Our customers build assembly, packing and test machines, and want a light robot arm that works beside people.
They buy it from us and build it into their own machines, so it must be easy to fit and to repair.

Please design a six-axis collaborative robot arm.

1. Volume: 5,000 a year. It should cost us at most €5,500 to make, without the control box.
2. Payload: 5 kg, with its centre of mass up to 100 mm from the tool face.
3. Reach: 850 mm from the first axis to the tool face, with the tool pointing down at stand height.
4. Motion: every joint at 150°/s or more. The elbow bends at least 140° either way from straight; every other joint turns at least 300° either way.
5. Repeatability: ±0.05 mm.
6. Mass: at most 23 kg, without the cable to the box.
7. If the power fails, the arm stops and holds its full load in any pose.
8. Supply: our existing box gives 48 V, at most 12.5 A, and one RS-485 pair through an M23 connector. Usual work should take about 200 W.
9. Environment: indoor halls with dust and splashed water, IP54. No cables outside the arm.
10. Stand: four M8 threads on a 132 mm circle, and two 8 mm dowels on the same circle, opposite each other and midway between screws.
11. Tool side: ISO 9409-1-50-4-M6, with an eight-pin M8 socket giving 24 V and at least 0.5 A. The arm must measure forces and moments at the tool in all six directions.
12. Repair: a customer's fitter swaps a faulty joint within an hour, using hand tools.
13. We are a machining and assembly shop. Tooling may cost €600,000 in all, and skilled fitters are scarce: at most 12 hours of assembly an arm.

# The design

**What a level arm asks of its joints**

1. *Link lengths.* I take 425 mm for the upper arm and 392.2 mm for the forearm. At 850 mm, with the tool down at stand height, the elbow is still bent 49° from straight. Links totalling about 743 mm would just reach, but fully stretched, where the arm can't move outward and joint speeds run away.

2. *Load case.* The wrist can put the load √(99.7² + 199.6²) = 223 mm beyond wrist 1, so 1,040 mm from the shoulder. That is 5 × 9.81 × 1.04 = 51 Nm. The arm's own weight adds about 64 Nm by estimate, 115 Nm in all. Wrist 1 sees 10.9 Nm from the load and 13.6 Nm in all.

**Folding the arm, and how many kinds of joint**

3. *Side by side.* The upper arm lies 138 mm from the first axis and the forearm 7 mm, so the forearm folds past it with 131 − 42.5 − 38 = 50.5 mm between the tubes. Both in one plane would need a forked elbow and a second bearing. The price is some twist in the upper arm. At 160° of bend the forearm's centreline passes 425 × sin 20° = 145 mm from the shoulder axis. Less wrist 1's radius of 40 mm that leaves 105, and clears the base joint, whose corner lies √(58² + 70²) = 91 mm out.

4. *Two joint sizes, three of each.* Six tailored joints would triple the dies and spares. One large size throughout would add roughly 2.4 kg at each wrist, about 7 kg, and break the mass limit. The cost aim settles it: two sizes, Ø116 and Ø77 mm.

**Torque without play**

5. *Gear.* One arcminute of play is 0.25 mm at 850 mm, so planetary gears lose. I buy strain wave sets, 101:1, sizes 25 and 14, with crossed roller bearings.

6. *Motor.* I design for 180°/s, or 30 × 101 = 3,030 rpm. A large joint gives 120 Nm rated and 150 Nm peak: 150/101 + 0.4 Nm friction = 1.9 Nm, or 11.8 A at 0.16 Nm/A. A small one gives 14 and 28 Nm. Frameless motors leave the shaft hollow for wires.

**Stopping without breaking the gear**

7. *Brake.* A plain locking pin would stop the rotor dead and overload the gear. Instead a spring-lifted pin catches a four-armed steel star, gripped on the shaft between two friction linings. It slips at 2 × 0.35 × 190 N × 15.5 mm = 2.06 Nm, shimmed to between 1.8 and 2.3. At the low end it holds 1.8 × 101 = 182 Nm, 1.58 times the load. At the high end a stop gives (2.3 + 0.4) × 101 = 272.7 Nm; the gear bears about 284. A solenoid holds the pin down with 0.13² × 60 = 1 W.

**Wires through turning joints**

8. *A drive board in every joint.* Driving the motors from the box would send 18 phase wires through the base joint. With local drives only supply, earth and the RS-485 pair pass.

9. *Twist, no slip rings.* Slip rings cost money and wear. Fine-stranded wires run through a cable tube (bore 14 mm, wrists 10 mm) that turns with the output and shields them from the motor shaft. They are held on both sides of each joint. Up to wrist 1 each pole has three contacts of 6 A, which bear the box's 12.5 A; the single wires beyond are fused.

**Couplings that open with two screws**

10. *Couplings.* A bolt circle needs outside ears or access from within. I use sixteen face teeth and a split V-clamp with two screws. A wider tooth and a dowel allow one position only. At 4 Nm each M4 screw pulls 5 kN. Clamp flanks of 30° would make 22 kN of that between the faces when well greased, but a torque wrench scatters by about a quarter, which can leave 16.5; the hardest stop needs 20. So the large clamps have flanks of 15°: even at a friction of 0.2 they give π × 5/tan (15° + 11.3°) = 31.8 kN, or 23.8 at worst. The forearm's clamp at the elbow bend has flanks of 20° and gives 25.8 kN, or 19.4 at worst, where a stop needs 17. Between the teeth the ridges can bend at 400 MPa, so the tube flanges are 7075, like the output flanges.

11. *Tubes.* Stock aluminium tube, Ø85 and Ø76 mm, needs no die. At the upper tube's bored ends, 3 mm thick, 272 Nm gives 272,000/15,300 = 18 MPa in bending. End flanges are bonded in.

12. *Sealing.* Rubber bands cover the clamps and run on acetal rings where a joint turns. Caps sit on gaskets. Lip seals and O-rings keep grease in the gear.

**Feeling the tool**

13. A four-spoked aluminium wheel with strain gauges sits between tool flange and tool housing. The flange's O-ring carries a little force past it, which calibration removes only in part.

**Making the pieces**

- Housings and elbow bend: A356, gravity die cast with cores, heat treated to T6, machined. Ordinary pressure die castings cost more in dies and blister in that treatment.
- Rear plates: A380, pressure die cast with draft, bearing seats machined.
- Base, cable tubes, seal plates, tool housing: 6061, turned, milled where needed.
- Output flanges, tube flanges, tool flange, sensor wheel: 7075, turned and milled.
- Clamps: turned rings slit into pairs, 7075; the narrow small ones are 42CrMo4.
- Motor shafts: 42CrMo4, turned, hardened, ground. Brake collars and pins turned from C45; stars blanked from C45, washers from stainless sheet.
- Caps (ASA), cable bridges (PA6-GF30), slide rings (acetal): injection moulded. Bands: moulded EPDM. Gaskets and wire supports: die cut EPDM.
- Boards: FR4, placed and reflowed.
- Brake pin springs: wound from stainless wire.
- Bought: motors, gears, bearings, seals, encoders, solenoids, wave springs, connectors, screws.

**Assembly and service**

1. Bond the stator into the housing; fit rear plate, shaft, brake collar and seal plate.
2. Fit the gear, front bearing, output seal, slide ring and output flange.
3. From the rear fit star, washer, spring, shim and circlip. Run in, set the slip torque, then add the motor's encoder ring, the cable tube from the front and the output's encoder ring.
4. Fit brake pin, drive board and cable bridge.
5. Join the arm from base to tool, threading, plugging and tying each harness. Caps go on last.

To swap a joint, take off the caps, unplug and untie the wires, roll back two bands and open two clamps.

**Check against the brief**

1. Cost: not costed; a priced parts list must come before release. Two joint sizes, stock tubes and gravity dies serve it.
2. Payload: not yet shown. Calculated loads are 115 Nm against 120 rated and 13.6 against 14. The margins are only 4% and 3% on an estimated arm weight, to be worked out from weighed pieces. Gears of these sizes usually bear about 108 and 11 Nm on average; if the work cycle's average is higher, stronger ones are needed. The gears' life at these loads is to be tested.
3. Reach: met, 924 mm.
4. Speed: met, 180°/s; at peak torque the large motor needs 44.6 V of the 48. Range: met, ±160° and ±360°. No mechanical end stops exist, so the control must keep these limits. The wires in wrist 3 twist most for what they bear, by an estimated 3,650°/m of 3,950; life to be tested.
5. Repeatability: to be tested.
6. Mass: met by estimate, 20.6 kg against 23; to be weighed.
7. Holding: met on calculation, 1.58 times the load or more. Before the pin meets an arm of the star a joint can sag 90/101 = 0.9°. At the shoulder that is 16 mm at the load, and elbow and wrist add 13 to it. Whether 29 mm is allowable is still to be asked of the buyer. Stop torque lies within 5% of what the gear bears; if heat or wear raises it, the shims must be thinner. With a torque wrench's scatter the large clamps keep 23.8 kN where the stop needs 20, and the forearm's clamp at the elbow bend 19.4 where it needs 17, so they have only 19% and 14% in hand; to be tested. At 0.6 Nm the small clamps' 7.6 kN could fall to 5.7 where a stop needs 6, so their M2.5 screws are tightened to 0.8 Nm, which leaves 7.6 at worst.
8. Supply: voltage and pair met; the plug is an M23, but the box's insert and pin order must be confirmed; 200 W to be tested. Two large joints at rated torque and full speed need 2 × 120 × 3.14 = 754 W against the box's 600, so the control must share power.
9. No outside cables: met along the arm; only the supply lead leaves the base. IP54: to be tested.
10. Stand: met, with M8 clearance holes, dowel hole and slot on Ø132 mm, the last two opposite each other and 45° from the nearest screws.
11. Tool face and socket: met, four M6 on Ø50 mm, eight pins, 24 V and 0.6 A. Force sensing: to be tested. Work beside people: not shown; contact forces and trapping between the tubes are to be worked out to ISO/TS 15066.
12. Swap within an hour: to be tested.
13. Tooling: not costed; four gravity dies, two pressure dies and nine moulds are the main items, to be quoted against the €600,000. Assembly hours: to be tested; shimming each brake by hand is the costliest step I accept.

design.py (build123d, millimetres) builds the pieces and their assembly, and ends with product, the parts list, where each made piece names the folder of its shop programs. Its other words: bodies: what moves as one, the first standing still; joins: how the copies of a body hold; joints: a tree, each at 0 in the pose drawn; stops: copies that meet at the end of a range; couples: gears, screws, belts and cables; followers: pushed along until they touch; springs: their two ends; order: each copy with the way it comes from, and how far; show: about six seconds of the product at work; stands: false if it is held, hung or bolted down; mounted: what a wall, door or bench holds; yearly: how many are made in a year; spec: the ratings, loads, sizes and flows of such a product; drives: what moves each axis; tools: tool points with their payload; harnesses: wires and cables with their ends, holds and runs, cut to length. Part 1 of 3:

FILE: design.py
"""Six-axis collaborative arm: 5 kg payload, 850 mm reach.

Three large and three small joint modules, two tubes, an elbow bend, a base and a tool flange, held
together by toothed V-clamp couplings. In a module's own frame z is its axis, with the output at -z
and the cap at +z, and the side port points along +x.
"""

from functools import cache
from math import atan, cos, degrees, radians, sin, tan
from types import SimpleNamespace

from build123d import *


# ---------------------------------------------------------------- axes and pose
SHOULDER_HEIGHT = 162.5
UPPER_ARM = 425
FOREARM = 392.2
WRIST_1_OFFSET = 133.3
WRIST_2_OFFSET = 99.7
TOOL_OFFSET = 99.6
UPPER_ARM_SIDE = 138
FOREARM_SIDE = 7
ELBOW_POSE = 135
ELBOW_RANGE = 160
JOINT_RANGE = 360
JOINT_SPEED = 180
GEAR_RATIO = 101

# ---------------------------------------------------------------- fits and screws
# Screws are class 12.9, precoated with thread locker: M4 at 4 Nm, M3 at 1.5, M2.5 at 0.6 (0.8 in the small clamps), M2 at 0.3; on caps and boards at 0.2 and 0.12.
PRESS, HUB_PRESS, BEARING_PRESS, PLASTIC_PRESS = 0.02, 0.03, 0.012, 0.08  # interference on the diameter: dowels, steel hubs, inner rings, mouldings
PILOT_PLAY, BEARING_PLAY = 0.03, 0.01
GLUE_PLAY = 0.1
LEAD_IN = 0.4
EDGE_BREAK = 0.3
PITCH = {2: 0.4, 2.5: 0.45, 3: 0.5, 4: 0.7, 6: 1, 8: 1, 11: 1, 16: 1.5}  # fine threads from M8 on
CLEARANCE = {2: 2.4, 2.5: 2.9, 3: 3.4, 4: 4.5}
HEAD = {2: 3.8, 2.5: 4.5, 3: 5.5, 4: 7}  # ISO 4762
COUNTERBORE = {2.5: 5, 3: 6, 4: 8}
TAP_RUN_OUT = 2.5  # pitches of core hole under a thread
DOWEL_D, DOWEL_LENGTH = 3, 8
DOWEL_SLOT = (DOWEL_D + 0.6, DOWEL_D + PILOT_PLAY)  # along the radius and across it
CORD, CORD_GROOVE_W, CORD_GROOVE_DEPTH = 1.5, 2.1, 1.2

# ---------------------------------------------------------------- couplings
TEETH = 16
FLANK = 30
FACE_CLEAR = 0.2  # the flat faces stand apart, so that the flanks bear without backlash
KEY_TOOTH, KEY_HOLLOW = 2, 3  # one tooth and its hollow are so much wider; its flanks stand 0.25 clear, and only the equal teeth bear
# Opposite the wide tooth a dowel enters a slot. Turned any other way it holds the faces 3 to 4 apart, and the clamp won't go on.
KEY_DOWEL, KEY_SKIN, KEY_SLOT_W, KEY_SLOT_SPARE = (2, 8), 0.6, 2.5, 0.3
KEY_ANGLE = 180 + 180 / TEETH
CLAMP_PLAY = 0.3
BAND_SQUEEZE = 0.3


def coupling_size(**sizes):
    """z = 0 is the middle of the band; the toothed piece lies above it, the one with hollows below."""
    c = SimpleNamespace(**sizes)
    c.shoulder = c.band_w / 2
    c.root = c.ridge_w / 2 + (c.ridge_r - c.neck_r) * tan(radians(c.wedge))
    c.floor = c.mate + 0.5
    c.key_r = c.neck_r - KEY_SKIN - KEY_DOWEL[0] / 2
    c.tooth_tip = c.mate - c.tooth_h
    c.hollow_half = c.hollow_h / tan(radians(FLANK))
    c.clamp_r = c.r - c.band_t
    return c


# Greased flanks: 5 kN in each screw draws the faces together with 31.8 kN or more (medium 25.8), and with 23.8 (19.4)
# if the torque falls short by a quarter. Between the teeth the ridges bend at 400 MPa at most, so all toothed pieces are 7075.
# With the brakes of base and shoulder both at their
# highest slip torque, the base's coupling needs 20 kN; the elbow's brake asks 17 kN of the medium one.
LARGE_COUPLING = coupling_size(r=58, band_w=12, band_t=2, bore_r=40, neck_r=43.5, ridge_r=46, ridge_w=5, wedge=15, mate=1,
                               tooth_h=1.8, hollow_h=2.4, key_proud=4, screw=(4, 16), screw_r=51, screw_seat=7, gap=2.5)
MEDIUM_COUPLING = coupling_size(r=43, band_w=12, band_t=2, bore_r=25, neck_r=28.5, ridge_r=31, ridge_w=5, wedge=20, mate=1,
                                tooth_h=1, hollow_h=1.3, key_proud=4, screw=(4, 14), screw_r=36, screw_seat=7, gap=2.5)
# Steel clamps on greased flanks of 15 degrees: at 0.8 Nm, 1.6 kN in each screw draws the faces together with 10.1 kN or more,
# and with 7.6 if the torque falls short by a quarter.
# Torque and bending of 28 Nm each need 3.9 kN, and 6 kN at the brakes' highest slip torque.
SMALL_COUPLING = coupling_size(r=38.5, band_w=6, band_t=1.5, bore_r=25, neck_r=27, ridge_r=28.3, ridge_w=3, wedge=15, mate=0.4,
                               tooth_h=0.8, hollow_h=1.1, key_proud=3, screw=(2.5, 16), screw_r=31.8, screw_seat=12, gap=1.5)
NOTCH_FILLET = 1  # at the screw seat of a small clamp

# ---------------------------------------------------------------- common to all joints
SLIDE_RING_T, SLIDE_RING_WALL, SLIDE_RING_SPIGOT, SLIDE_RING_PLAY, SLIDE_GAP = 1, 2.6, 3, 0.6, 0.1
PILOT_H = 2.5
PILOT_CORD, PILOT_GROOVE_Z, PILOT_GROOVE_W, PILOT_GROOVE_DEPTH = 1, 0.3, 1.4, 0.75  # O-ring in the output flange's pilot: 25% squeeze, 75% fill
RELIEF = 0.6
REGISTER_H, REGISTER_WALL = 2, 2  # the rim of the output bearing's inner ring that centres the circular spline
SEAL_PLATE_T = 2.5
SEAL_PLATE_CLEAR = 0.2  # the gear's brim seats on the housing alone, and the O-ring presses the plate into its recess
SLOTS, POLES, AIR_GAP = 18, 16, 0.5
SPIGOT_H, SEAT_DEPTH, SEAT_PLAY, SPOT_D = 1.2, 1, 0.2, 4
CAST_DRAFT, BOSS_FILLET = 1.5, 0.6
SPRING_GAP = 1
STAR_ARMS, STAR_ARM_W = 4, 4
COLLAR_T, LINING_T, CLUTCH_SPRING_H, CARRIER_T, FLAT_PLAY = 1.5, 0.5, 1.8, 1.7, 0.05
SHIM_T = 1  # seat of the clutch spring; packed to between 0.7 and 1.3 after running in, which sets the slip torque by 12% either way
RUNNING_GAP = 0.5
PIN_D, PIN_PLAY, PIN_LENGTH, PIN_STROKE, PIN_CLEAR, PIN_OVERTRAVEL = 8, 0.06, 8.5, 3, 0.5, 0.3
PIN_POCKET_D, PIN_POCKET_DEPTH, PIN_BOSS_R, PIN_VENT_D, SPRING_SEAT_DEPTH = 5, 7, 6.3, 2, 1
# 1.2 N raised, 2.2 N held down. At full speed the gap between two arms lasts 3.7 ms (wrists 3.3),
# and pin and plunger rise through the star's whole thickness in 3.2 ms (wrists 2.7).
PIN_SPRING_D, PIN_SPRING_WIRE, PIN_SPRING_COILS, PIN_SPRING_FREE = 4.6, 0.4, 9, 14.5
PIN_SPRING_FITTED = SPRING_SEAT_DEPTH + PIN_POCKET_DEPTH
SOLENOID_W, SOLENOID_L, SOLENOID_H, SOLENOID_FOOT, SOLENOID_SCREWS, SOLENOID_OHMS = 13, 16, 17, 3, 11, 60
# The board regulates the coil's current, so the force doesn't fall with heat: 2.5 N at the start of the stroke and 5 N held,
# against 1.25 and 2.25 N of spring and weight. At 100 C the coil has 79 Ohm and needs 44.2 V; a bus 5% low gives 45.6.
SOLENOID_PULL_AMPS, SOLENOID_HOLD_AMPS = 0.56, 0.13
SOLENOID_SCREW = (2, 4)
PLUNGER_D, PLUNGER_LENGTH, ROD_D = 5.5, 9, 2.5
RING_H, RING_HUB_PROUD, RING_HUB_WALL, READER_W, READER_T, READER_GAP = 1.2, 0.8, 1, 5, 0.9, 0.5
TUBE_DOWEL, TUBE_SCREWS, TUBE_PILOT_STEP = (2, 4), 2, 0.1  # in the flange of the cable tube
BOARD_T, BOARD_GAP = 1.6, 0.7
PAD_T, PAD_GAP = 1, 0.8
# cable bridge; heights from the top of the drive board
BRIDGE_H, BRIDGE_T, BRIDGE_SPOKE_W, BRIDGE_ARM_W, BRIDGE_ARM_Y, BRIDGE_DRAFT, TUBE_BEARING_Z = 6, 2, 5, 4, -3, 1, 0.3
TIE_BAR_H, TIE_BAR_W, TIE_POST_H, TIE_MARGIN = 21.5, 6, 13, 3
SHUT_OFF = 3  # lean of the tie bar's sides, where the mould's halves shut on each other
LEAD_ANGLE = 12
GASKET_T, GASKET_GAP = 1, 0.8
BEAD, BEAD_H = 1.2, 3


def joint_size(**sizes):
    """Stacks a joint's parts along its axis, from the output to the drive board."""
    j = SimpleNamespace(**sizes)
    c = j.coupling
    j.r = c.r
    j.journal_r, j.bearing_r, j.bearing_w, j.race_split = j.bearing[0] / 2, j.bearing[1] / 2, *j.bearing[2:]
    j.mouth_z = -j.out + c.shoulder + SLIDE_GAP + SLIDE_RING_T
    j.floor_z = -j.out + c.floor
    j.pilot_r, j.pilot_z = j.pitch_r + 0.5, j.spline_z + PILOT_H
    j.front_bearing_z = j.pilot_z - j.bearing_w
    j.cross_z = j.spline_z + j.spline_w
    j.register_r, j.register_z = j.race_r - REGISTER_WALL, j.cross_z - REGISTER_H
    j.cam_top = j.cross_z + 4
    j.brim_z = j.cross_z + j.cross_w
    j.seat_z = j.brim_z + j.brim_t
    j.web_z = j.seat_z + j.web_t
    j.seal_z = j.seat_z + 1 - j.seal[2]
    j.stack_z = j.seat_z + SEAL_PLATE_T + 1 + j.end_turn
    j.stack_top = j.stack_z + j.stack
    j.plate_z = j.stack_top + j.end_turn + 2.5
    j.plate_top = j.plate_z + j.plate_t
    j.bearing_top = j.plate_z + j.bearing_w
    j.hub_top = j.bearing_top + SPRING_GAP + 1.5
    j.collar_top = j.hub_top + RUNNING_GAP + COLLAR_T
    j.star_z = j.collar_top + LINING_T
    j.star_top = j.star_z + j.star_t
    j.pin_z = j.star_z - PIN_CLEAR - PIN_LENGTH
    j.pin_boss_top = j.star_z - PIN_CLEAR
    j.washer_z = j.star_top + LINING_T
    j.shim_z = j.washer_z + j.washer_t + CLUTCH_SPRING_H
    j.clip_z = j.shim_z + SHIM_T
    j.carrier_z = j.clip_z + j.clip_t
    j.shaft_top = j.carrier_z + CARRIER_T
    j.ring_seat_z = j.shaft_top + RUNNING_GAP
    j.ring_z = j.ring_seat_z + RING_HUB_PROUD
    j.ring_top = j.ring_z + RING_H
    j.tube_r = j.tube_bearing[0] / 2
    j.tube_pilot_r = j.stem_r + TUBE_PILOT_STEP
    j.tube_front_z = j.floor_z - j.tube_flange_t
    j.bridge_hub_r = j.tube_bearing[1] / 2 + BRIDGE_T
    j.board_z = j.ring_top + READER_GAP + READER_T
    j.board_top = j.board_z + BOARD_T
    j.cap_angles = [180 / j.count + k * 360 / j.count for k in range(j.count)]
    j.plate_angles = [a - 90 / j.count for a in j.cap_angles]
    return j


LARGE = joint_size(
    name="Large", coupling=LARGE_COUPLING, out=70, blend=3.5, flank_blend=26, rim_z=35.5, rim_slope=22,
    # cap sections above the bead: radius, height at the back, height on the port side
    cap_rows=[(57.2, 28, 62), (56, 41, 64.5), (53.5, 50, 66.5), (49, 55.5, 68), (43, 58.5, 68.5)],
    cap_wall=2.4, count=4, cap_screw_r=50, cap_screws=((3, 16), (3, 35)), cap_seats=(59.5, 49), label=None,
    wall=4, gear_r=55, web_t=15, sleeve_r=45, boss_r=4.5, seal_plate_r=45, step_r=39.5,
    gear="size 25", pitch_r=32, spline_r=42.5, spline_z=-58, spline_w=11, cross_w=15, race_r=43, brim_t=3,
    gear_bolts=12, flange_bolts=16, gear_screw=(4, 28), gear_screw_r=51, flange_screw=(4, 25), flange_screw_r=35.8, flange_seat=-64,
    stator_r=41, rotor_r=26, stack=23, end_turn=5, lead_r=34, lead_w=9,
    # bearings: bore, outside, width, and the radius at which their rings part
    bearing=(25, 37, 7, 14.5), bearing_name="6805", seal=(28, 38, 5), output_seal_w=6,
    shaft_bore_r=10.25, cam_seat_r=13.25, rotor_seat_r=15, clip_r=11.95, clip_t=1.2, flat_r=11.7,
    tube_bearing=(17, 23, 4, 9.8), tube_bearing_name="6703", stem_r=9.5, tube_bore_r=7,
    tube_flange_r=15.5, tube_flange_t=2, tube_screw=(2.5, 6), tube_screw_r=12.5,
    plate_r=44, plate_t=3, plate_screw=(3, 8), plate_screw_r=45.5, post_r=36, post_d=7, board_screw=(3, 6), bridge_screw=(3, 12),
    star_r=25, star_root=20, star_t=2, pin_r=27, pin_angle=180, rib=(90, 32, 5, 28),
    output_ring_r=16.5, motor_ring_r=22, board_r=44, reader_r=(14, 19.5), reader_angles=(270, 0),
    plugs={"axis": (0, -34, 90), "port": (35, -13, 0), "axis pair": (11, -31, 0), "port pair": (33, 16.5, 0),
           "motor": (0, 38, 0), "brake": (-30, -16, 0)},
    axis_tie=(21.5, 260), port_tie_x=46,
    # The star slips at 2.06 Nm, and each joint is shimmed to between 1.8 and 2.3. Without the gear's friction that holds 182 Nm or more,
    # 1.58 times the 115 that the level arm asks with 5 kg at 100 from the tool face. With it, a stop gives 272 at most; the gear bears 284.
    lining_r=18, washer_t=1, clutch_spring=(0.53, 2.5, 190),  # strip, deflection, newtons
    preload=(0.6, 0.5, 200),  # the same; the cam thrusts with 120 N
    # The gear's friction takes 0.4 Nm: 9.9 A give 120 Nm and 11.8 A give 150. At 180 degrees a second the back EMF is 41.4 V
    # (line to line, peak), and the peak torque needs 44.6 V.
    rated=120, peak=150, motor="1.6 Nm, 0.16 Nm/A rms, 0.08 Ohm and 0.12 mH a phase", motor_amps=9.9,
    grams=dict(stator=650, rotor=240, flexspline=120, spline=180, cam=155, inner=290, outer=400, preload=1.4, clutch=3.8,
               bearing=22, tube_bearing=4, lining=0.5, shim=4.1, motor_ring=22, output_ring=5),
)
SMALL = joint_size(
    name="Small", coupling=SMALL_COUPLING, out=53.5, blend=4, flank_blend=20, rim_z=27.5, rim_slope=17,
    cap_rows=[(37.9, 30, 44.5), (37, 40, 49), (35, 48, 52.5), (31, 52.5, 55), (25.5, 54.5, 56.5)],
    cap_wall=2, count=3, cap_screw_r=32, cap_screws=((2.5, 20), (2.5, 30)), cap_seats=(47, 42.5), label=(20, 17),
    wall=3.5, gear_r=35, web_t=11, sleeve_r=28, boss_r=3.5, seal_plate_r=28.5, step_r=24,
    gear="size 14", pitch_r=17.8, spline_r=25, spline_z=-45, spline_w=8, cross_w=11, race_r=26.5, brim_t=2,
    gear_bolts=8, flange_bolts=8, gear_screw=(3, 20), gear_screw_r=32, flange_screw=(3, 16), flange_screw_r=21.7, flange_seat=-49.3,
    stator_r=26, rotor_r=16, stack=17, end_turn=4, lead_r=21.5, lead_w=6,
    bearing=(17, 26, 5, 10.05), bearing_name="6803", seal=(20, 28, 4), output_seal_w=3.5,
    shaft_bore_r=7, cam_seat_r=9.25, rotor_seat_r=11, clip_r=8.1, clip_t=1, flat_r=7.95,
    tube_bearing=(12, 18, 4, 7.3), tube_bearing_name="6701", stem_r=6.7, tube_bore_r=5,
    tube_flange_r=11.5, tube_flange_t=1.5, tube_screw=(2, 5), tube_screw_r=9.2,
    plate_r=27.5, plate_t=2.5, plate_screw=(2.5, 8), plate_screw_r=29, post_r=23.5, post_d=6, board_screw=(2.5, 6), bridge_screw=(2.5, 12),
    star_r=18, star_root=13.5, star_t=1.5, pin_r=20, pin_angle=240, rib=(120, 22, 4, 20),
    output_ring_r=12, motor_ring_r=16, board_r=32, reader_r=(10, 14.5), reader_angles=(270, 0),
    plugs={"axis": (3.8, -24, 90), "port": (21.3, -11.7, 0), "axis pair": (11.5, -12.2, 90), "port pair": (19.5, 12.5, 0),
           "motor": (-13.9, 24, 30), "brake": (-23.5, -8.5, 20)},
    axis_tie=(13.5, 270), port_tie_x=27.5,
    # The star slips at 0.26 Nm, shimmed to between 0.22 and 0.3. It holds 22 Nm or more, 1.6 times the load; a stop gives 41 at most, and the gear bears 54.
    lining_r=12, washer_t=0.8, clutch_spring=(0.25, 2.5, 35),
    preload=(0.35, 0.5, 90),  # the cam thrusts with 40 N
    # The gear's friction takes 0.09 Nm and the band 0.02. Wrist 1 needs 13.6 Nm at most for 5 kg at 100 from the tool face.
    rated=14, peak=28, motor="0.26 Nm, 0.14 Nm/A rms, 1.2 Ohm and 0.6 mH a phase", motor_amps=1.9,
    grams=dict(stator=195, rotor=50, flexspline=40, spline=48, cam=28, inner=98, outer=130, preload=0.3, clutch=0.8,
               bearing=8, tube_bearing=3, lining=0.2, shim=1.8, motor_ring=11, output_ring=3),
)
LARGE.port = UPPER_ARM_SIDE - LARGE.out
SMALL.port = WRIST_2_OFFSET - SMALL.out
LONG_PORT = WRIST_1_OFFSET - FOREARM_SIDE - SMALL.out

# ---------------------------------------------------------------- base
BASE_R, BASE_RIM_H, BASE_CONE_TOP = 75.5, 16, 81
BASE_COUPLING_Z = SHOULDER_HEIGHT - LARGE.out
BASE_DECK_Z = BASE_COUPLING_Z - 14  # the deck seals the arm from below, and the earth screw's hole ends blind in it
BASE_HOLLOW_R, BASE_HOLLOW_H = 52, 67
BASE_BOLT_R, BASE_BOLT_D, BASE_BOLTS = 66, 8.5, 4  # M8 on a circle of 132
POCKET_FLOOR, POCKET_R, POCKET_FLARE, POCKET_REACH = 21, 8.5, 56, 58
POCKET_CENTRE = 66.8
BASE_COUNTERBORE_D, BASE_COUNTERBORE_DEPTH = 14, 7  # the heads of the stand's bolts lie almost flush
BASE_DOWEL_D, BASE_SLOT_L, BASE_DOWEL_DEPTH = 8, 13, 9
LEAD_D = 10
NOTCH_W, NOTCH_H = LEAD_D, 11  # the lead is pressed into it
GLAND_THREAD, GLAND_STUD, GLAND_AF, GLAND_H = 16, 7, 20, 21
EARTH_SCREW, EARTH_AT, EARTH_LUG_T = (4, 8), (-28, 0), 0.8  # a ring lug on a spot that is left bare
LOCK_WASHER_BORE, LOCK_WASHER_D, LOCK_WASHER_T = 4.3, 8, 0.5  # DIN 6798 A, pressed flat under the lug
EARTH_GRIP = LOCK_WASHER_T + EARTH_LUG_T
CONNECTOR_X, CONNECTOR_R, CONNECTOR_LENGTH = 238, 14, 78
CONNECTOR_NUT_L, CONNECTOR_NECK_Z, CONNECTOR_RING_Z, CONNECTOR_AF, CONNECTOR_FLUTES = 13, 50, 54, 25, 8

# ---------------------------------------------------------------- tubes and elbow bend
UPPER_TUBE_R, FLARE_LAND, FLARE_LENGTH, FLARE_BLEND = 42.5, 3, 18, 4.5
UPPER_TUBE_LENGTH = UPPER_ARM - 2 * LARGE.port
BEND_IN = UPPER_ARM_SIDE - FOREARM_SIDE - LARGE.out
BEND_OUT = 66
BEND_WALL, BEND_END_WALL = 4, 8
# sections between the two ends: (x, z) on the outside of the turn and in its throat
BEND_ROWS = [((-55.5, 35), (58.2, 52.5)), ((-44, 7), (58.4, 50)), ((-22, -19), (58.7, 47.5)),
             ((7, -35.5), (59, 45.5)), ((36, -42), (59.5, 44))]
FOREARM_R = 38
FOREARM_LENGTH = FOREARM - BEND_OUT - SMALL.port
FOREARM_FLARE, WRIST_COLLAR = 8, 2
# Each end flange is bonded into its tube and stops on the tube's end, where a spring pin clocks and earths it
TUBE_WALL, SOCKET_WALL, SOCKET_DEPTH, PLUG_WALL = 3.5, 3, 24, 3
SPRING_PIN_D, SPRING_PIN_LENGTH, SPRING_PIN_PROUD = 1.5, 6, 2
SUPPORT_T, SUPPORT_HOLE_D, SUPPORT_LIP, SUPPORT_GROOVE, SUPPORT_SQUEEZE = 3, 4, 1.5, 1, 0.1  # rubber discs that carry the wires
SUPPORT_SLIT = 0.2  # a knife cut, which the squeeze on the rim closes


def tube_end(coupling, tube_r, length, throat_r, pin_angle, flare):
    """length: from the coupling's shoulder to the seam; flare: the outside between them."""
    return SimpleNamespace(coupling=coupling, tube_r=tube_r, seam=coupling.shoulder + length, throat_r=throat_r, pin_angle=pin_angle, flare=flare)


UPPER_END = tube_end(LARGE_COUPLING, UPPER_TUBE_R, FLARE_LENGTH + FLARE_BLEND, 36.5, 0,
                     [(LARGE_COUPLING.r, 0, LEAD_IN), (LARGE_COUPLING.r, FLARE_LAND, 0, 3), (UPPER_TUBE_R, FLARE_LENGTH, 0, 10)])
ELBOW_END = tube_end(MEDIUM_COUPLING, FOREARM_R, FOREARM_FLARE, 22, 90, [(MEDIUM_COUPLING.r, 0, LEAD_IN), (MEDIUM_COUPLING.r, 2, 0, 2)])
WRIST_END = tube_end(SMALL_COUPLING, FOREARM_R, WRIST_COLLAR, ELBOW_END.throat_r, ELBOW_END.pin_angle, [(FOREARM_R, 0)])

# ---------------------------------------------------------------- tool end; z = 0 is the tool face
TOOL_R, TOOL_CHAMFER = 38, 2.5
TOOL_COUPLING_Z = TOOL_OFFSET - SMALL.out
FACE_R, FACE_PROUD, RECESS_R, RECESS_DEPTH = 31.5, 6.5, 15.75, 6.5  # ISO 9409-1-50-4-M6
FACE_BOLT_R, FACE_THREAD, FACE_THREAD_DEPTH, FACE_PIN_D, FACE_PIN_DEPTH = 25, 6, 8, 6, 6.5  # ISO 9409-1-50-4-M6
FACE_CHAMFER = 0.5
FACE_T, FACE_GAP, FACE_SEAL_Z = 14, 0.3, 9
# A tilting moment gives 3.2 MPa a Nm at the spokes' roots: 90 MPa at the wrist's peak, and yield at 155 Nm, long after the brakes slip.
FLEXURE_R, FLEXURE_RIM_R, FLEXURE_HUB_R, FLEXURE_T, SPOKE_W, SPOKES = 31, 22, 11, 7.5, 7, 4
RIM_SCREW, RIM_SCREW_R, RIM_SCREWS, RIM_GRIP = (3, 10), 26.5, 8, 4.5
HUB_SCREW, HUB_SCREW_R, HUB_SCREWS = (4, 10), 6.5, 4
HUB_DOWEL_R, DOWEL_PROUD = 8, 3
TOOL_WALL_Z, TOOL_WALL_T, HUB_PILOT_H, LEDGE_R = 22.6, 4, 0.8, 18
TOOL_BOARD_Z, TOOL_BOARD_R, TOOL_BOARD_SCREW, TOOL_BOARD_SCREW_R = 31.5, 24.5, (2.5, 6), 21
TOOL_NOTCH_R, TOOL_NOTCH_W, GAUGE_LEAD_R, GAUGE_SLOT, FOIL_T = 13, 11, 14.5, (12, 5), 0.3
TOOL_PLUGS = {"axis": (0, -21.5, 180), "axis pair": (0, 21.5, 0), "socket": (8.5, 0, 90), "gauge": (-8.5, 0, 270)}
TOOL_TIE_Y, TIE_HOLE_D, TIE_HOLE_PITCH = 8.5, 2, 5
TOOL_SOCKET_Z, TOOL_SOCKET_FLAT, TOOL_SOCKET_SEAT = 31, 14, 37
TOOL_SOCKET_THREAD, TOOL_SOCKET_STUD = 11, 10  # the plug of its leads passes the core hole
# the half with pins and an outside thread, M8 x 1, IEC 61076-2-104
M8_THREAD, M8_FLANGE_T, M8_H, M8_BORE, M8_DEPTH, M8_PIN_D, M8_PIN_H, M8_PIN_CIRCLE, M8_KEY = 8, 1, 8.5, 5.6, 6.5, 0.6, 3.5, 3.3, 0.8
DUST_CAP_R, DUST_CAP_TOP = 5, 1.5

UP = (Align.CENTER, Align.CENTER, Align.MIN)
DOWN = (Align.CENTER, Align.CENTER, Align.MAX)
FLIP = Rot(180, 0, 0)


# ================================================================ sketches and features
def polar(r, angle):
    return r * cos(radians(angle)), r * sin(radians(angle))


def circle_of(r, count, start=0):
    return [polar(r, start + k * 360 / count) for k in range(count)]


def places(points, z, turn=Rot()):
    return [Pos(x, y, z) * turn for x, y in points]


def section(*corners):
    """Half section for a revolve. A corner is (r, z), (r, z, chamfer) or (r, z, 0, fillet)."""
    with BuildSketch(Plane.XZ) as sketch:
        with BuildLine():
            Polyline(*[c[:2] for c in corners], close=True)
        make_face()
        for r, z, *edge in corners:
            if edge:
                corner = sketch.vertices().sort_by_distance((r, z, 0))[0]
                if edge[0]:
                    chamfer(corner, edge[0])
                else:
                    fillet(corner, edge[1])
    return sketch.sketch


def ring_section(inner, outer, z, height, *edge):
    return section((inner, z, *edge), (outer, z, *edge), (outer, z + height, *edge), (inner, z + height, *edge))


def radial_slots(z, inner, outer, width, angles):
    """Round-ended bars that run outward from the radius inner to the radius outer."""
    with BuildSketch(Plane.XY.offset(z)) as sketch:
        for angle in angles:
            with Locations(polar((inner + outer) / 2, angle)):
                SlotCenterToCenter(outer - inner, width, rotation=angle)
    return sketch.sketch


def drill(where, d, depth):
    """Holes that go in along -z of each place."""
    with Locations(*where):
        Cylinder(d / 2, depth, align=DOWN, mode=Mode.SUBTRACT)


def tap(where, d, depth):
    drill(where, d, depth)
    drill(where, d - PITCH[d], depth + TAP_RUN_OUT * PITCH[d])


def thread_depth(screw, grip):
    """Thread for a screw that first passes through grip, with two pitches to spare."""
    return screw[1] - grip + 2 * PITCH[screw[0]]


# ================================================================ couplings
def toothed_end(c):
    return [(c.bore_r, c.tooth_tip), (c.ridge_r, c.tooth_tip), (c.ridge_r, c.ridge_w / 2), (c.neck_r, c.root), (c.neck_r, c.shoulder)]


def hollow_end(c):
    return [(c.bore_r, c.mate), (c.ridge_r, c.mate), (c.ridge_r, -c.ridge_w / 2), (c.neck_r, -c.root), (c.neck_r, -c.shoulder)]


def shifted(corners, by, way=1):
    return [(r, by + way * z, *edge) for r, z, *edge in corners]


def side_port(distance):
    return Pos(distance, 0, 0) * Rot(0, 90, 0)


def hollows(c, wider):
    """The radial V grooves of a coupling face. Teeth and grooves are left bare, and so earth the next piece."""
    over = 0.3
    half = c.hollow_half + over / tan(radians(FLANK))
    with BuildPart() as grooves:
        for k in range(TEETH):
            key = wider / 2 if k == 0 else 0
            floor = [(-key, c.mate - c.hollow_h), (key, c.mate - c.hollow_h)] if key else [(0, c.mate - c.hollow_h)]
            with BuildSketch(Plane(Rot(0, 0, k * 360 / TEETH) * Plane.YZ.offset(c.bore_r - 1.5).location)):
                Polygon(*floor, (key + half, c.mate + over), (-key - half, c.mate + over), align=None)
            extrude(amount=c.ridge_r - c.bore_r + 3)
    return grooves.part


def tooth_gaps(c):
    """What is milled away between the teeth of a coupling face."""
    with BuildPart() as gaps:
        revolve(ring_section(c.bore_r - 0.5, c.ridge_r + 0.5, c.tooth_tip - 0.1, c.tooth_h + FACE_CLEAR + 0.1), Axis.Z)
        add(hollows(c, KEY_TOOTH), mode=Mode.SUBTRACT)
    return gaps.part


def key_slot(c):
    with BuildPart() as slot:
        extrude(radial_slots(c.mate, c.bore_r - 0.5, c.ridge_r + 0.5, KEY_SLOT_W, [KEY_ANGLE]), -c.key_proud - KEY_SLOT_SPARE)
    return slot.part


def key_place(c, z):
    return Pos(*polar(c.key_r, KEY_ANGLE), z)


def cut_teeth(c, z=0):
    """The teeth of a coupling at the height z, and the hole in which its spring dowel bottoms."""
    with Locations((0, 0, z)):
        add(tooth_gaps(c), mode=Mode.SUBTRACT)
    drill([key_place(c, z + c.mate) * FLIP], KEY_DOWEL[0], KEY_DOWEL[1] - c.key_proud)


def cut_hollows(c, z=0):
    with Locations((0, 0, z)):
        add(hollows(c, KEY_HOLLOW), mode=Mode.SUBTRACT)
        add(key_slot(c), mode=Mode.SUBTRACT)


def collar_section(c):
    return section(*hollow_end(c), (c.bore_r, -c.shoulder))


def hollow_collar(c):
    with BuildPart() as collar:
        revolve(collar_section(c), Axis.Z)
        cut_hollows(c)
    return collar.part


def clamp_section(c):
    half, bore, floor = c.shoulder - CLAMP_PLAY / 2, c.neck_r + CLAMP_PLAY, c.ridge_r + CLAMP_PLAY
    rise = CLAMP_PLAY * tan(radians(c.wedge))
    side = [(c.clamp_r, half, 0.3), (bore, half), (bore, c.root - rise), (floor, c.ridge_w / 2 - rise)]
    return section(*side, *shifted(side, 0, -1)[::-1])


def clamp_thread(c):
    return thread_depth(c.screw, c.screw_seat + c.gap / 2)


def notch_wall(c):
    return c.screw_r - HEAD[c.screw[0]] / 2 - 0.8 * NOTCH_FILLET


def make_half_clamp(c):
    """Both halves are alike: a screw seat at one end, a thread at the other."""
    d = c.screw[0]
    with BuildPart() as clamp:
        revolve(clamp_section(c), Axis.Z)
        split(bisect_by=Plane((0, c.gap / 2, 0), z_dir=(0, 1, 0)))
        drill([Pos(c.screw_r, 0, 0) * Rot(90, 0, 0)], CLEARANCE[d], c.screw_seat)
        if c is SMALL_COUPLING:  # too narrow for a slot: the seat is an open notch
            with BuildSketch(), Locations((notch_wall(c), c.screw_seat)):
                RectangleRounded(c.r, c.r, NOTCH_FILLET, align=Align.MIN)
            extrude(amount=c.shoulder, both=True, mode=Mode.SUBTRACT)
        else:
            with BuildSketch(Plane.XZ.offset(-c.screw_seat)), Locations((c.r, 0)):
                SlotCenterToCenter(2 * (c.r - c.screw_r), COUNTERBORE[d])
            extrude(amount=-c.r, mode=Mode.SUBTRACT)
        tap([Pos(-c.screw_r, c.gap / 2, 0) * Rot(90, 0, 0)], d, clamp_thread(c))
    return clamp.part


def make_band(c):
    """Drawn as moulded: it is stretched over the clamp and squeezed between the shoulders."""
    inner, outer, half = c.clamp_r - BAND_SQUEEZE, c.r + 0.2, c.shoulder + BAND_SQUEEZE
    with BuildPart() as band:
        revolve(section((inner, -half), (outer, -half, 0, 0.5), (outer, half, 0, 0.5), (inner, half)), Axis.Z)
    return band.part


# ================================================================ housing, cap and gasket
def sloping_plane(z, slope):
    return Plane(Pos(0, 0, z) * Rot(0, -slope, 0))


def sloping_disc(r, z, slope):
    """Where a sloping plane cuts a cylinder of radius r."""
    with BuildSketch(sloping_plane(z, slope)) as sketch:
        Ellipse(r / cos(radians(slope)), r)
    return sketch.sketch


def rim_height(j, x):
    return j.rim_z + x * tan(radians(j.rim_slope))


def cap_screws(j):
    """x, y, seat and screw: the short ones on the port side, the long ones at the back."""
    spots = [polar(j.cap_screw_r, a) for a in j.cap_angles]
    return [(x, y, j.cap_seats[x < 0], j.cap_screws[x < 0]) for x, y in spots]


def cap_threads(j):
    """x, y, height of the spot face and depth of the thread in each cap boss."""
    return [(x, y, rim_height(j, x) - 1, thread_depth(screw, seat - rim_height(j, x) + 1)) for x, y, seat, screw in cap_screws(j)]


def saddle(j):
    """The faces of the blend between barrel and port: its radius grows from the throats to the flanks, where it ends in a small flat."""
    arc, wide = (1, cos(radians(45)), 1), j.flank_blend  # arc: the weights of a quarter circle
    rows = [(j.r, 0, j.blend), (j.r, j.r, j.blend), (0, j.r, wide)]
    quarter = Face.make_bezier_surface([[(h, y, h + f), (h, y, h), (h + f, y, h)] for h, y, f in rows], [[u * v for v in arc] for u in arc])
    with BuildSketch(Plane.XZ.offset(-j.r)) as flat:
        Polygon((0, -wide), (wide, 0), (0, wide), align=None)
        with Locations((wide, wide), (wide, -wide)):
            Circle(wide, mode=Mode.SUBTRACT)
    flank = [quarter, quarter.mirror(Plane.XY), flat.sketch.face()]
    return flank + [face.mirror(Plane.XZ) for face in flank]


def housing_skin(j, port, stock=0):
    """Barrel and side port, blended, between the output mouth, the port's shoulder and the sloping rim."""
    shoulder, past, wide = port - j.coupling.shoulder, 20, j.flank_blend
    corner = j.r * wide / (wide - j.blend)
    faces = saddle(j)
    for place, length in ((Pos(0, 0, -j.out - past) * Rot(0, 0, 180), 2 * (j.out + past)), (side_port(0), shoulder + past)):
        with BuildPart() as limb:
            with Locations(place):
                Cylinder(j.r, length, align=UP)
            with BuildSketch(Plane.XZ):  # the saddle's place
                Polygon((0, -wide), (corner, -corner), (wide, 0), (corner, corner), (0, wide), align=None)
            extrude(amount=j.r + 1, both=True, mode=Mode.SUBTRACT)
        kept = limb.solids().sort_by(SortBy.VOLUME)[-1].faces()
        faces += [*kept.filter_by(GeomType.CYLINDER), *kept.filter_by(Plane(place))]
    with BuildPart() as skin:
        add(Solid(Shell(faces)))
        split(bisect_by=sloping_plane(j.rim_z + stock, j.rim_slope), keep=Keep.BOTTOM)
        split(bisect_by=Plane.YZ.offset(shoulder), keep=Keep.BOTTOM)
        split(bisect_by=Plane.XY.offset(j.mouth_z - stock))
    return skin.part


def housing_room(j, port):
    """The cast hollow round the motor sleeve, open to the cap and the port."""
    inner, height, end_wall = j.r - j.wall, 2 * j.r, port - j.coupling.shoulder - j.wall - 2
    sleeve_top = j.plate_z + SEAT_DEPTH
    with BuildPart() as room:
        with Locations((0, 0, j.web_z)):
            Cylinder(inner, height, align=UP, rotation=(0, 0, 180))
        with Locations(side_port(0)):
            Cylinder(inner - 1.5, end_wall, align=UP)
        split(bisect_by=Plane.XY.offset(j.web_z))
        if end_wall > j.r:  # a long port is hollow all round
            with Locations(side_port(j.r)):
                Cylinder(inner - 1.5, end_wall - j.r, align=UP)
        drill([Pos(0, 0, sleeve_top)], 2 * j.sleeve_r, height)
        drill(places(plate_holes(j)[:1], sleeve_top), 2 * j.boss_r, height)
        ribs = radial_slots(sleeve_top, j.plate_screw_r, inner, 2 * j.boss_r, j.plate_angles[1:] + j.cap_angles)
        extrude(ribs, j.web_z - sleeve_top, mode=Mode.SUBTRACT)
        extrude(radial_slots(sleeve_top, j.cap_screw_r, inner, 2 * j.boss_r, j.cap_angles), height, mode=Mode.SUBTRACT)
    return room.part


def housing_bore(j):
    """Gear seat, seal plate recess, stator seat and the rear plate's register."""
    stator, recess = j.stator_r + GLUE_PLAY / 2, j.seat_z + SEAL_PLATE_T
    return [(j.gear_r + LEAD_IN, j.mouth_z), (j.gear_r, j.mouth_z + 2 * LEAD_IN), (j.gear_r, j.seat_z),
            (j.seal_plate_r, j.seat_z, LEAD_IN), (j.seal_plate_r, recess), (stator, recess, LEAD_IN), (stator, j.stack_top),
            (j.step_r, j.stack_top), (j.step_r, j.plate_z + 2)]


def gear_holes(j):
    return circle_of(j.gear_screw_r, j.gear_bolts, 180 / j.gear_bolts)


def plate_holes(j):
    return [polar(j.plate_screw_r, a) for a in j.plate_angles]


def port_bore_depth(j):
    return j.coupling.shoulder + j.wall + 3


def make_housing(j, port):
    c = j.coupling
    with BuildPart() as housing:
        add(housing_skin(j, port))
        add(housing_room(j, port), mode=Mode.SUBTRACT)
        add(port_window(j, port), mode=Mode.SUBTRACT)
        with Locations(side_port(port)):
            add(hollow_collar(c))
        revolve(section((0, j.mouth_z), *housing_bore(j), (0, j.plate_z + 2)), Axis.Z, mode=Mode.SUBTRACT)
        drill([Pos(0, 0, j.plate_z) * FLIP], 2 * (j.sleeve_r + SEAT_PLAY), SEAT_DEPTH + 1)
        drill(places(plate_holes(j), j.plate_z, FLIP), 2 * j.boss_r + 1, SEAT_DEPTH + 1)
        tap(places(gear_holes(j), j.seat_z, FLIP), j.gear_screw[0], thread_depth(j.gear_screw, j.seat_z - j.cross_z))
        tap(places(plate_holes(j), j.plate_z), j.plate_screw[0], thread_depth(j.plate_screw, j.plate_t))
        for x, y, z, depth in cap_threads(j):
            drill([Pos(x, y, z) * FLIP], SPOT_D, 3)
            tap([Pos(x, y, z)], j.cap_screws[0][0], depth)
    return housing.part


def port_window(j, port):
    """The cast cable window in the port's end wall, above the web that carries the gear."""
    with BuildPart() as window:
        with Locations(side_port(port)):
            Cylinder(j.coupling.bore_r - 1.5, port_bore_depth(j), align=DOWN)
        split(bisect_by=Plane.XY.offset(j.web_z))
        with Locations(side_port(port)):
            Cylinder(j.coupling.bore_r - 1.5, j.coupling.shoulder + RELIEF, align=DOWN)
    return window.part


def cap_loft(j, wall=0):
    foot = j.rim_z + GASKET_GAP
    with BuildPart() as dome:
        rows = [sloping_disc(j.r - wall, foot - wall / 4, j.rim_slope)]
        for k, (r, back, front) in enumerate(j.cap_rows):
            lean = radians((3, 12, 35, 60, 80)[k])
            rows.append(sloping_disc(r - wall * cos(lean), (back + front) / 2 - wall * sin(lean), degrees(atan((front - back) / 2 / r))))
        loft(rows)
    return dome.part


def cap_outside(j):
    foot = j.rim_z + GASKET_GAP
    with BuildPart() as outside:
        add(cap_loft(j))
        extrude(sloping_disc(j.r + BEAD, foot, j.rim_slope), BEAD_H, dir=(0, 0, 1))
        if j.label:
            add(label_field(j))
        for angle, (*_, seat, (d, _)) in zip(j.cap_angles, cap_screws(j)):  # each screw sits in a notch that runs out through the crown's edge
            extrude(radial_slots(seat, j.cap_screw_r, j.r, HEAD[d] + 1, [angle]), 15, taper=-3, mode=Mode.SUBTRACT)
    return outside.part


def label_field(j):
    """The raised field on the back of a small cap's skirt."""
    width, height = j.label
    with BuildPart() as field:
        with Locations((0, 0, rim_height(j, -j.r) + GASKET_GAP + 2)):
            Cone(j.r + 0.4, j.r + 0.1, height, align=UP)
        with Locations((-j.r, 0, 0)):
            Box(6, width, 2 * j.r, align=UP, mode=Mode.INTERSECT)
    return field.part


def cap_room(j):
    """The hollow of the cap, less the screw pillars, with the screw holes."""
    with BuildPart() as room:
        add(cap_loft(j, j.cap_wall))
        for angle, (x, y, seat, (d, _)) in zip(j.cap_angles, cap_screws(j)):
            foot = rim_height(j, x) - 5
            extrude(radial_slots(foot, j.cap_screw_r, j.r, CLEARANCE[d] + 3.4, [angle]), j.r, taper=-1, mode=Mode.SUBTRACT)
            extrude(radial_slots(seat - j.cap_wall, j.cap_screw_r, j.r, HEAD[d] + 4.2, [angle]), 18, taper=-3, mode=Mode.SUBTRACT)
            with Locations((x, y, foot)):
                Cone(CLEARANCE[d] / 2 + (seat - foot) * tan(radians(0.6)), CLEARANCE[d] / 2, seat - foot, align=UP)
    return room.part


def make_cap(j):
    with BuildPart() as cap:
        add(cap_outside(j))
        add(cap_room(j), mode=Mode.SUBTRACT)
    return cap.part


def make_cap_gasket(j):
    """Lies flat; its x runs up the rim's slope."""
    stretch = 1 / cos(radians(j.rim_slope))
    outer, inner, hole = j.r, j.r - j.wall, CLEARANCE[j.cap_screws[0][0]] + 0.6
    eyes = [(x * stretch + GASKET_GAP / 2 * tan(radians(j.rim_slope)), y) for x, y, *_ in cap_screws(j)]
    with BuildPart() as gasket:
        with BuildSketch():
            Ellipse(outer * stretch, outer)
            Ellipse(inner * stretch, inner, mode=Mode.SUBTRACT)
            with Locations(*eyes):
                Circle(hole / 2 + 3.1)
                Circle(hole / 2, mode=Mode.SUBTRACT)
        extrude(amount=GASKET_T)
    return gasket.part


def make_slide_ring(j):
    """Floats in the housing's mouth, shut in by the clamp; the edge of the band presses and runs on it."""
    front, back, seat = j.mouth_z - SLIDE_RING_T, j.mouth_z + SLIDE_RING_SPIGOT, j.gear_r - SLIDE_RING_PLAY / 2
    bore = seat - SLIDE_RING_WALL
    with BuildPart() as ring:
        revolve(section((bore, front), (j.r - 0.3, front), (j.r - 0.3, j.mouth_z), (seat, j.mouth_z), (seat, back, 0.3), (bore + 0.1, back)), Axis.Z)
    return ring.part


# ================================================================ turned parts of a joint
def flange_holes(j):
    return circle_of(j.flange_screw_r, j.flange_bolts, 180 / j.flange_bolts)


def output_flange_section(j):
    c, pilot, relief = j.coupling, j.pilot_r - PILOT_PLAY / 2, j.bearing_r - 2
    root, low = j.pilot_r - PILOT_GROOVE_DEPTH, j.spline_z + PILOT_GROOVE_Z
    groove = [(pilot, low), (root, low), (root, low + PILOT_GROOVE_W), (pilot, low + PILOT_GROOVE_W)]
    return section(*shifted(toothed_end(c)[:-1], -j.out), (c.neck_r, j.spline_z, LEAD_IN), (pilot, j.spline_z), *groove, (pilot, j.pilot_z, 0.3),
                   (j.bearing_r, j.pilot_z, LEAD_IN), (j.bearing_r, j.front_bearing_z), (relief, j.front_bearing_z),
                   (relief, j.front_bearing_z - RELIEF), (j.tube_pilot_r, j.front_bearing_z - RELIEF), (j.tube_pilot_r, j.floor_z, 0.3), (c.bore_r, j.floor_z))


def tube_holes(j):
    return circle_of(j.tube_screw_r, TUBE_SCREWS, 90)


def tube_dowel_place(j, z):
    return Pos(j.tube_screw_r, 0, z)


def tube_dowel_depth(j):
    return TUBE_DOWEL[1] - j.tube_flange_t + 0.5


def make_output_flange(j):
    """The front wall of the gear's grease room: an O-ring in its pilot seals inside the bolt circle.
    The pilot alone centres it; the circular spline's dowel clocks it in a radial slot."""
    d = j.flange_screw[0]
    with BuildPart() as flange:
        revolve(output_flange_section(j), Axis.Z)
        cut_teeth(j.coupling, -j.out)
        drill(places(flange_holes(j), j.spline_z), CLEARANCE[d], j.spline_z - j.flange_seat)
        drill(places(flange_holes(j), j.flange_seat), COUNTERBORE[d], j.flange_seat - j.floor_z)
        with BuildSketch(Plane.XY.offset(j.floor_z)), Locations((j.flange_screw_r, 0)):
            SlotOverall(*DOWEL_SLOT)
        extrude(amount=j.spline_z - j.floor_z, mode=Mode.SUBTRACT)
        drill(places(tube_holes(j), j.floor_z, FLIP), j.tube_screw[0], j.front_bearing_z - j.floor_z)
        drill([tube_dowel_place(j, j.floor_z) * FLIP], TUBE_DOWEL[0], tube_dowel_depth(j))
    return flange.part


def motor_shaft_section(j, stock=0):
    """stock: what is left on the faces that are ground."""
    journal, cam, seal = j.journal_r + BEARING_PRESS / 2 + stock, j.cam_seat_r + HUB_PRESS / 2 + stock, j.seal[0] / 2 + stock
    rotor, collar, abutment = j.rotor_seat_r - GLUE_PLAY / 2, j.rotor_seat_r + 1.5, j.journal_r + 1.25
    groove_top = j.clip_z + j.clip_t
    return section((j.shaft_bore_r, j.front_bearing_z), (journal, j.front_bearing_z, LEAD_IN + stock), (journal, j.pilot_z),
                   (cam, j.pilot_z, 0.3 + stock), (cam, j.cam_top), (seal, j.cam_top, 0.3 + stock), (seal, j.stack_z - 1),
                   (rotor, j.stack_z - 1, LEAD_IN), (rotor, j.stack_top), (collar, j.stack_top), (collar, j.stack_top + 2, LEAD_IN),
                   (abutment, j.stack_top + 2), (abutment, j.plate_z), (journal, j.plate_z), (journal, j.clip_z - 0.1),
                   (j.clip_r, j.clip_z - 0.1), (j.clip_r, groove_top), (journal, groove_top),  # DIN 471 groove
                   (journal, j.shaft_top, LEAD_IN + stock), (j.shaft_bore_r, j.shaft_top))


def make_motor_shaft(j):
    """Two flats at its rear end drive the pressure washer and clock the motor encoder ring."""
    with BuildPart() as shaft:
        revolve(motor_shaft_section(j), Axis.Z)
        with Locations((0, 0, j.star_top)), PolarLocations(j.flat_r + 1, 2):
            Box(2, 2 * j.journal_r, j.shaft_top - j.star_top, align=UP, mode=Mode.SUBTRACT)
    return shaft.part


def flatted_hole(j, play):
    with BuildSketch() as sketch:
        Circle(j.journal_r + play)
        Rectangle(2 * (j.flat_r + max(play, FLAT_PLAY)), 3 * j.journal_r, mode=Mode.INTERSECT)
    return sketch.sketch


def cable_tube_section(j):
    seat, pilot, pilot_top = j.tube_r - BEARING_PLAY / 2, j.tube_pilot_r - PILOT_PLAY / 2, j.front_bearing_z - RELIEF
    top = j.board_top + TUBE_BEARING_Z + j.tube_bearing[2]
    return section((j.tube_bore_r, j.tube_front_z, 0, j.tube_flange_t), (j.tube_flange_r, j.tube_front_z), (j.tube_flange_r, j.floor_z, 0.3),
                   (pilot, j.floor_z), (pilot, pilot_top - LEAD_IN), (j.stem_r, pilot_top), (j.stem_r, j.ring_seat_z),
                   (seat, j.ring_seat_z), (seat, top, 0.3), (j.tube_bore_r, top, 0, 0.4))


def make_cable_tube(j):
    """Turns with the output and shields the wires from the motor shaft. Its flange is screwed to the output flange and clocked without play
    by a spring dowel. Its rear end carries the output encoder's ring, and a bearing in the cable bridge steadies it there."""
    with BuildPart() as tube:
        revolve(cable_tube_section(j), Axis.Z)
        drill(places(tube_holes(j), j.floor_z), CLEARANCE[j.tube_screw[0]], j.tube_flange_t)
        drill([tube_dowel_place(j, j.floor_z)], TUBE_DOWEL[0], j.tube_flange_t)
    return tube.part

def seal_plate_section(j):
    rim, back, seat = j.seal_plate_r - PILOT_PLAY / 2, j.seat_z + SEAL_PLATE_T, j.seal[1] / 2
    land, floor, front = j.seal_plate_r - CORD_GROOVE_W, j.seat_z + CORD_GROOVE_DEPTH, j.seat_z + SEAL_PLATE_CLEAR
    return section((j.seal[0] / 2 + 1, back), (rim, back, LEAD_IN), (rim, floor), (land, floor), (land, front), (seat + 2.5, front),
                   (seat + 2.5, j.seal_z, LEAD_IN), (seat, j.seal_z, LEAD_IN), (seat, j.seal_z + j.seal[2]), (j.seal[0] / 2 + 1, j.seal_z + j.seal[2]))


def make_seal_plate(j):
    with BuildPart() as plate:
        revolve(seal_plate_section(j), Axis.Z)
    return plate.part


def post_holes(j):
    return [polar(j.post_r, a) for a in j.cap_angles]


def heat_rib(j, z):
    angle, r, width, length = j.rib
    with BuildSketch(Plane.XY.offset(z)) as sketch:
        with Locations(polar(r, angle)):
            SlotOverall(length, width, rotation=angle + 90)
    return sketch.sketch


def rear_plate_casting(j, stock=0):
    """Plate with bearing hub, board posts, brake pin boss and the rib that cools the bridge."""
    with BuildPart() as casting:
        with BuildSketch(Plane.XY.offset(j.plate_z - stock)):
            Circle(j.plate_r)
            with Locations(*plate_holes(j)):
                Circle(j.boss_r)
        extrude(amount=j.plate_t + stock, taper=2 * CAST_DRAFT)
        spigot = j.step_r - PILOT_PLAY / 2 + stock
        revolve(section((0, j.plate_z), (spigot, j.plate_z), (spigot, j.plate_z - SPIGOT_H - stock, 0.3), (0, j.plate_z - SPIGOT_H - stock)), Axis.Z)
        bosses = [((0, 0), j.bearing_r + 3.5, j.hub_top), (polar(j.pin_r, j.pin_angle), PIN_BOSS_R, j.pin_boss_top)]
        for spot, r, top in bosses + [(spot, j.post_d / 2, j.board_z + stock) for spot in post_holes(j)]:
            with Locations((*spot, j.plate_top)):
                Cone(r + (top - j.plate_top) * tan(radians(CAST_DRAFT)), r, top - j.plate_top, align=UP)
        extrude(heat_rib(j, j.board_z - PAD_GAP), j.plate_top - j.board_z + PAD_GAP, taper=-CAST_DRAFT)
        deck = casting.faces().filter_by(Plane.XY).filter_by_position(Axis.Z, j.plate_top - 0.01, j.plate_top + 0.01)[0]
        fillet(deck.inner_wires().edges(), BOSS_FILLET)
        notch = radial_slots(j.plate_z - SPIGOT_H - 1, j.lead_r, j.r, j.lead_w, [LEAD_ANGLE])
        extrude(notch, j.plate_t + SPIGOT_H + 1, taper=-2 * CAST_DRAFT, mode=Mode.SUBTRACT)
    return casting.part


def make_rear_plate(j):
    under, seat_top = j.plate_z - SPIGOT_H, j.bearing_top + SPRING_GAP
    with BuildPart() as plate:
        add(rear_plate_casting(j))
        revolve(section((0, under), (j.bearing_r + LEAD_IN, under), (j.bearing_r, under + LEAD_IN), (j.bearing_r, seat_top),
                        (j.race_split + 1, seat_top), (j.race_split + 1, j.hub_top), (0, j.hub_top)), Axis.Z, mode=Mode.SUBTRACT)
        drill(places(plate_holes(j), j.plate_top), CLEARANCE[j.plate_screw[0]], j.plate_t)
        drill([brake_place(j, j.pin_boss_top)], PIN_D, PIN_LENGTH + PIN_OVERTRAVEL)
        with Locations(brake_place(j, j.pin_boss_top)):
            Cone(PIN_D / 2, PIN_D / 2 + 0.3, 0.3, align=DOWN, mode=Mode.SUBTRACT)
        drill([brake_place(j, j.pin_z)], PIN_POCKET_D, SPRING_SEAT_DEPTH)
        drill([brake_place(j, j.pin_z)], PIN_VENT_D, j.pin_z - under)
        tap(places(post_holes(j), j.board_z), j.board_screw[0], thread_depth(j.board_screw, BOARD_T))
    return plate.part


# ================================================================ brake and drive board
def brake_place(j, z):
    return Rot(0, 0, j.pin_angle) * Pos(j.pin_r, 0, z)


def brake_collar_section(j):
    bore, neck, under = j.journal_r + (BEARING_PRESS - HUB_PRESS) / 2, j.journal_r + 1.3, j.collar_top - COLLAR_T
    return section((bore, j.bearing_top, 0.3), (neck, j.bearing_top), (neck, under), (j.lining_r, under, 0.3), (j.lining_r, j.collar_top), (bore, j.collar_top))


def make_brake_collar(j):
    with BuildPart() as collar:
        revolve(brake_collar_section(j), Axis.Z)
    return collar.part


def make_brake_star(j):
    """Gripped between two dry linings; it slips before the gear is overloaded."""
    with BuildPart() as star:
        with BuildSketch() as outline:
            Circle(j.star_root)
            for k in range(STAR_ARMS // 2):
                Rectangle(2 * j.star_r, STAR_ARM_W, rotation=k * 360 / STAR_ARMS)
            fillet(outline.vertices(), 1)
            Circle(j.journal_r + 0.1, mode=Mode.SUBTRACT)
        extrude(amount=j.star_t)
    return star.part


def make_friction_lining(j):
    with BuildPart() as lining:
        revolve(ring_section(j.journal_r + 0.5, j.lining_r, 0, LINING_T), Axis.Z)
    return lining.part


def make_pressure_washer(j):
    """Turns with the shaft, so that only the linings slip, and never the spring."""
    with BuildPart() as washer:
        Cylinder(j.lining_r, j.washer_t, align=UP)
        extrude(flatted_hole(j, 0.1), j.washer_t, mode=Mode.SUBTRACT)
    return washer.part


def make_clutch_shim(j):
    """The clutch spring's seat, under the circlip."""
    with BuildPart() as shim:
        revolve(ring_section(j.journal_r + 0.05, j.lining_r, 0, SHIM_T), Axis.Z)
    return shim.part


def brake_pin_section(stock=0):
    """The head is square, so that no arm can knock it back. The solenoid's rod only bears on it."""
    r = (PIN_D - PIN_PLAY) / 2 + stock
    return section((PIN_POCKET_D / 2, 0, LEAD_IN), (r, 0, LEAD_IN + stock), (r, PIN_LENGTH), (0, PIN_LENGTH),
                   (0, PIN_POCKET_DEPTH), (PIN_POCKET_D / 2, PIN_POCKET_DEPTH))


def make_brake_pin():
    with BuildPart() as pin:
        revolve(brake_pin_section(), Axis.Z)
    return pin.part


def make_brake_pin_spring():
    with BuildPart() as spring:
        revolve(ring_section(PIN_SPRING_D / 2 - PIN_SPRING_WIRE, PIN_SPRING_D / 2, 0, PIN_SPRING_FITTED), Axis.Z)
    return spring.part


def make_brake_solenoid():
    """Stands on the drive board; drawn energised, with the brake free."""
    with BuildPart() as solenoid:
        Box(SOLENOID_W, SOLENOID_L, SOLENOID_H, align=UP)
        with Locations((0, 0, SOLENOID_FOOT)):
            Box(SOLENOID_W, SOLENOID_L - 2, SOLENOID_H - SOLENOID_FOOT - 1.5, align=UP, mode=Mode.SUBTRACT)
        Cylinder(SOLENOID_W / 2 - 0.7, SOLENOID_H, align=UP)
        drill([Pos(0, 0, SOLENOID_FOOT)], ROD_D + 0.1, SOLENOID_FOOT)
        drill([Pos(0, 0, SOLENOID_FOOT) * FLIP], PLUNGER_D + 0.1, PLUNGER_LENGTH + PIN_STROKE)
        drill(places(circle_of(SOLENOID_SCREWS / 2, 2, 90), SOLENOID_FOOT), SOLENOID_SCREW[0], SOLENOID_FOOT)
    return solenoid.part


def make_solenoid_plunger(j):
    with BuildPart() as plunger:
        with Locations((0, 0, SOLENOID_FOOT)):
            Cylinder(PLUNGER_D / 2, PLUNGER_LENGTH, align=UP)
            Cylinder(ROD_D / 2, SOLENOID_FOOT + j.board_top - j.pin_z - PIN_LENGTH, align=DOWN)
    return plunger.part


def solenoid_screws(j):
    return [brake_place(j, j.board_z) * Pos(0, side * SOLENOID_SCREWS / 2, 0) * FLIP for side in (-1, 1)]


def make_drive_board(j):
    with BuildPart() as board:
        Cylinder(j.board_r, BOARD_T, align=UP)
        extrude(radial_slots(0, j.lead_r, j.r, j.lead_w, [LEAD_ANGLE]), BOARD_T, mode=Mode.SUBTRACT)
        extrude(radial_slots(0, j.cap_screw_r, j.r, 2 * (j.boss_r + BOARD_GAP), j.cap_angles), BOARD_T, mode=Mode.SUBTRACT)
        split(bisect_by=Plane.YZ.offset(j.sleeve_r - 2), keep=Keep.BOTTOM)  # the bus passes down to the port here
        drill([Pos(0, 0, BOARD_T)], 2 * (j.tube_r + BOARD_GAP), BOARD_T)
        drill(places(post_holes(j), BOARD_T), j.board_screw[0] + 0.2, BOARD_T)
        drill([brake_place(j, BOARD_T)], ROD_D + 1, BOARD_T)
        drill([Pos(0, 0, -j.board_z) * p for p in solenoid_screws(j)], SOLENOID_SCREW[0] + 0.2, BOARD_T)
    return board.part


def bridge_feet(j):
    """The bridge stands on all posts but the last, whose screw earths the housing."""
    return post_holes(j)[:-1]


def tie_bar(j, filled=False):
    """The raised bar to which the wires from the cable tube are tied; filled: with the room under it."""
    foot, knee, tip, deck = j.bridge_hub_r + 0.1, j.bridge_hub_r + 0.5, j.axis_tie[0] + TIE_MARGIN, BRIDGE_H - BRIDGE_T
    soffit, lean, turn = TIE_BAR_H - BRIDGE_T, tan(radians(SHUT_OFF)), Rot(0, 0, j.axis_tie[1])
    under = [(tip + (soffit - deck) * lean, deck)] if filled else [(knee, soffit, 0, 0.6), (foot, deck)]
    profile = section((foot - 1.8, deck), (foot - 1.8, BRIDGE_H), (foot - 1.6, TIE_BAR_H, 0, 2.6), (tip, TIE_BAR_H, 0, 1), (tip, soffit), *under)
    with BuildPart() as bar:
        with BuildSketch(Plane(turn * Plane.YZ.location)), Locations((0, deck)):
            Trapezoid(TIE_BAR_W + 2 * (TIE_BAR_H - deck) * lean, TIE_BAR_H - deck, 90 - SHUT_OFF, align=(Align.CENTER, Align.MIN))
        extrude(amount=j.r)
        extrude(turn * profile, TIE_BAR_W, both=True, mode=Mode.INTERSECT)
    return bar.part
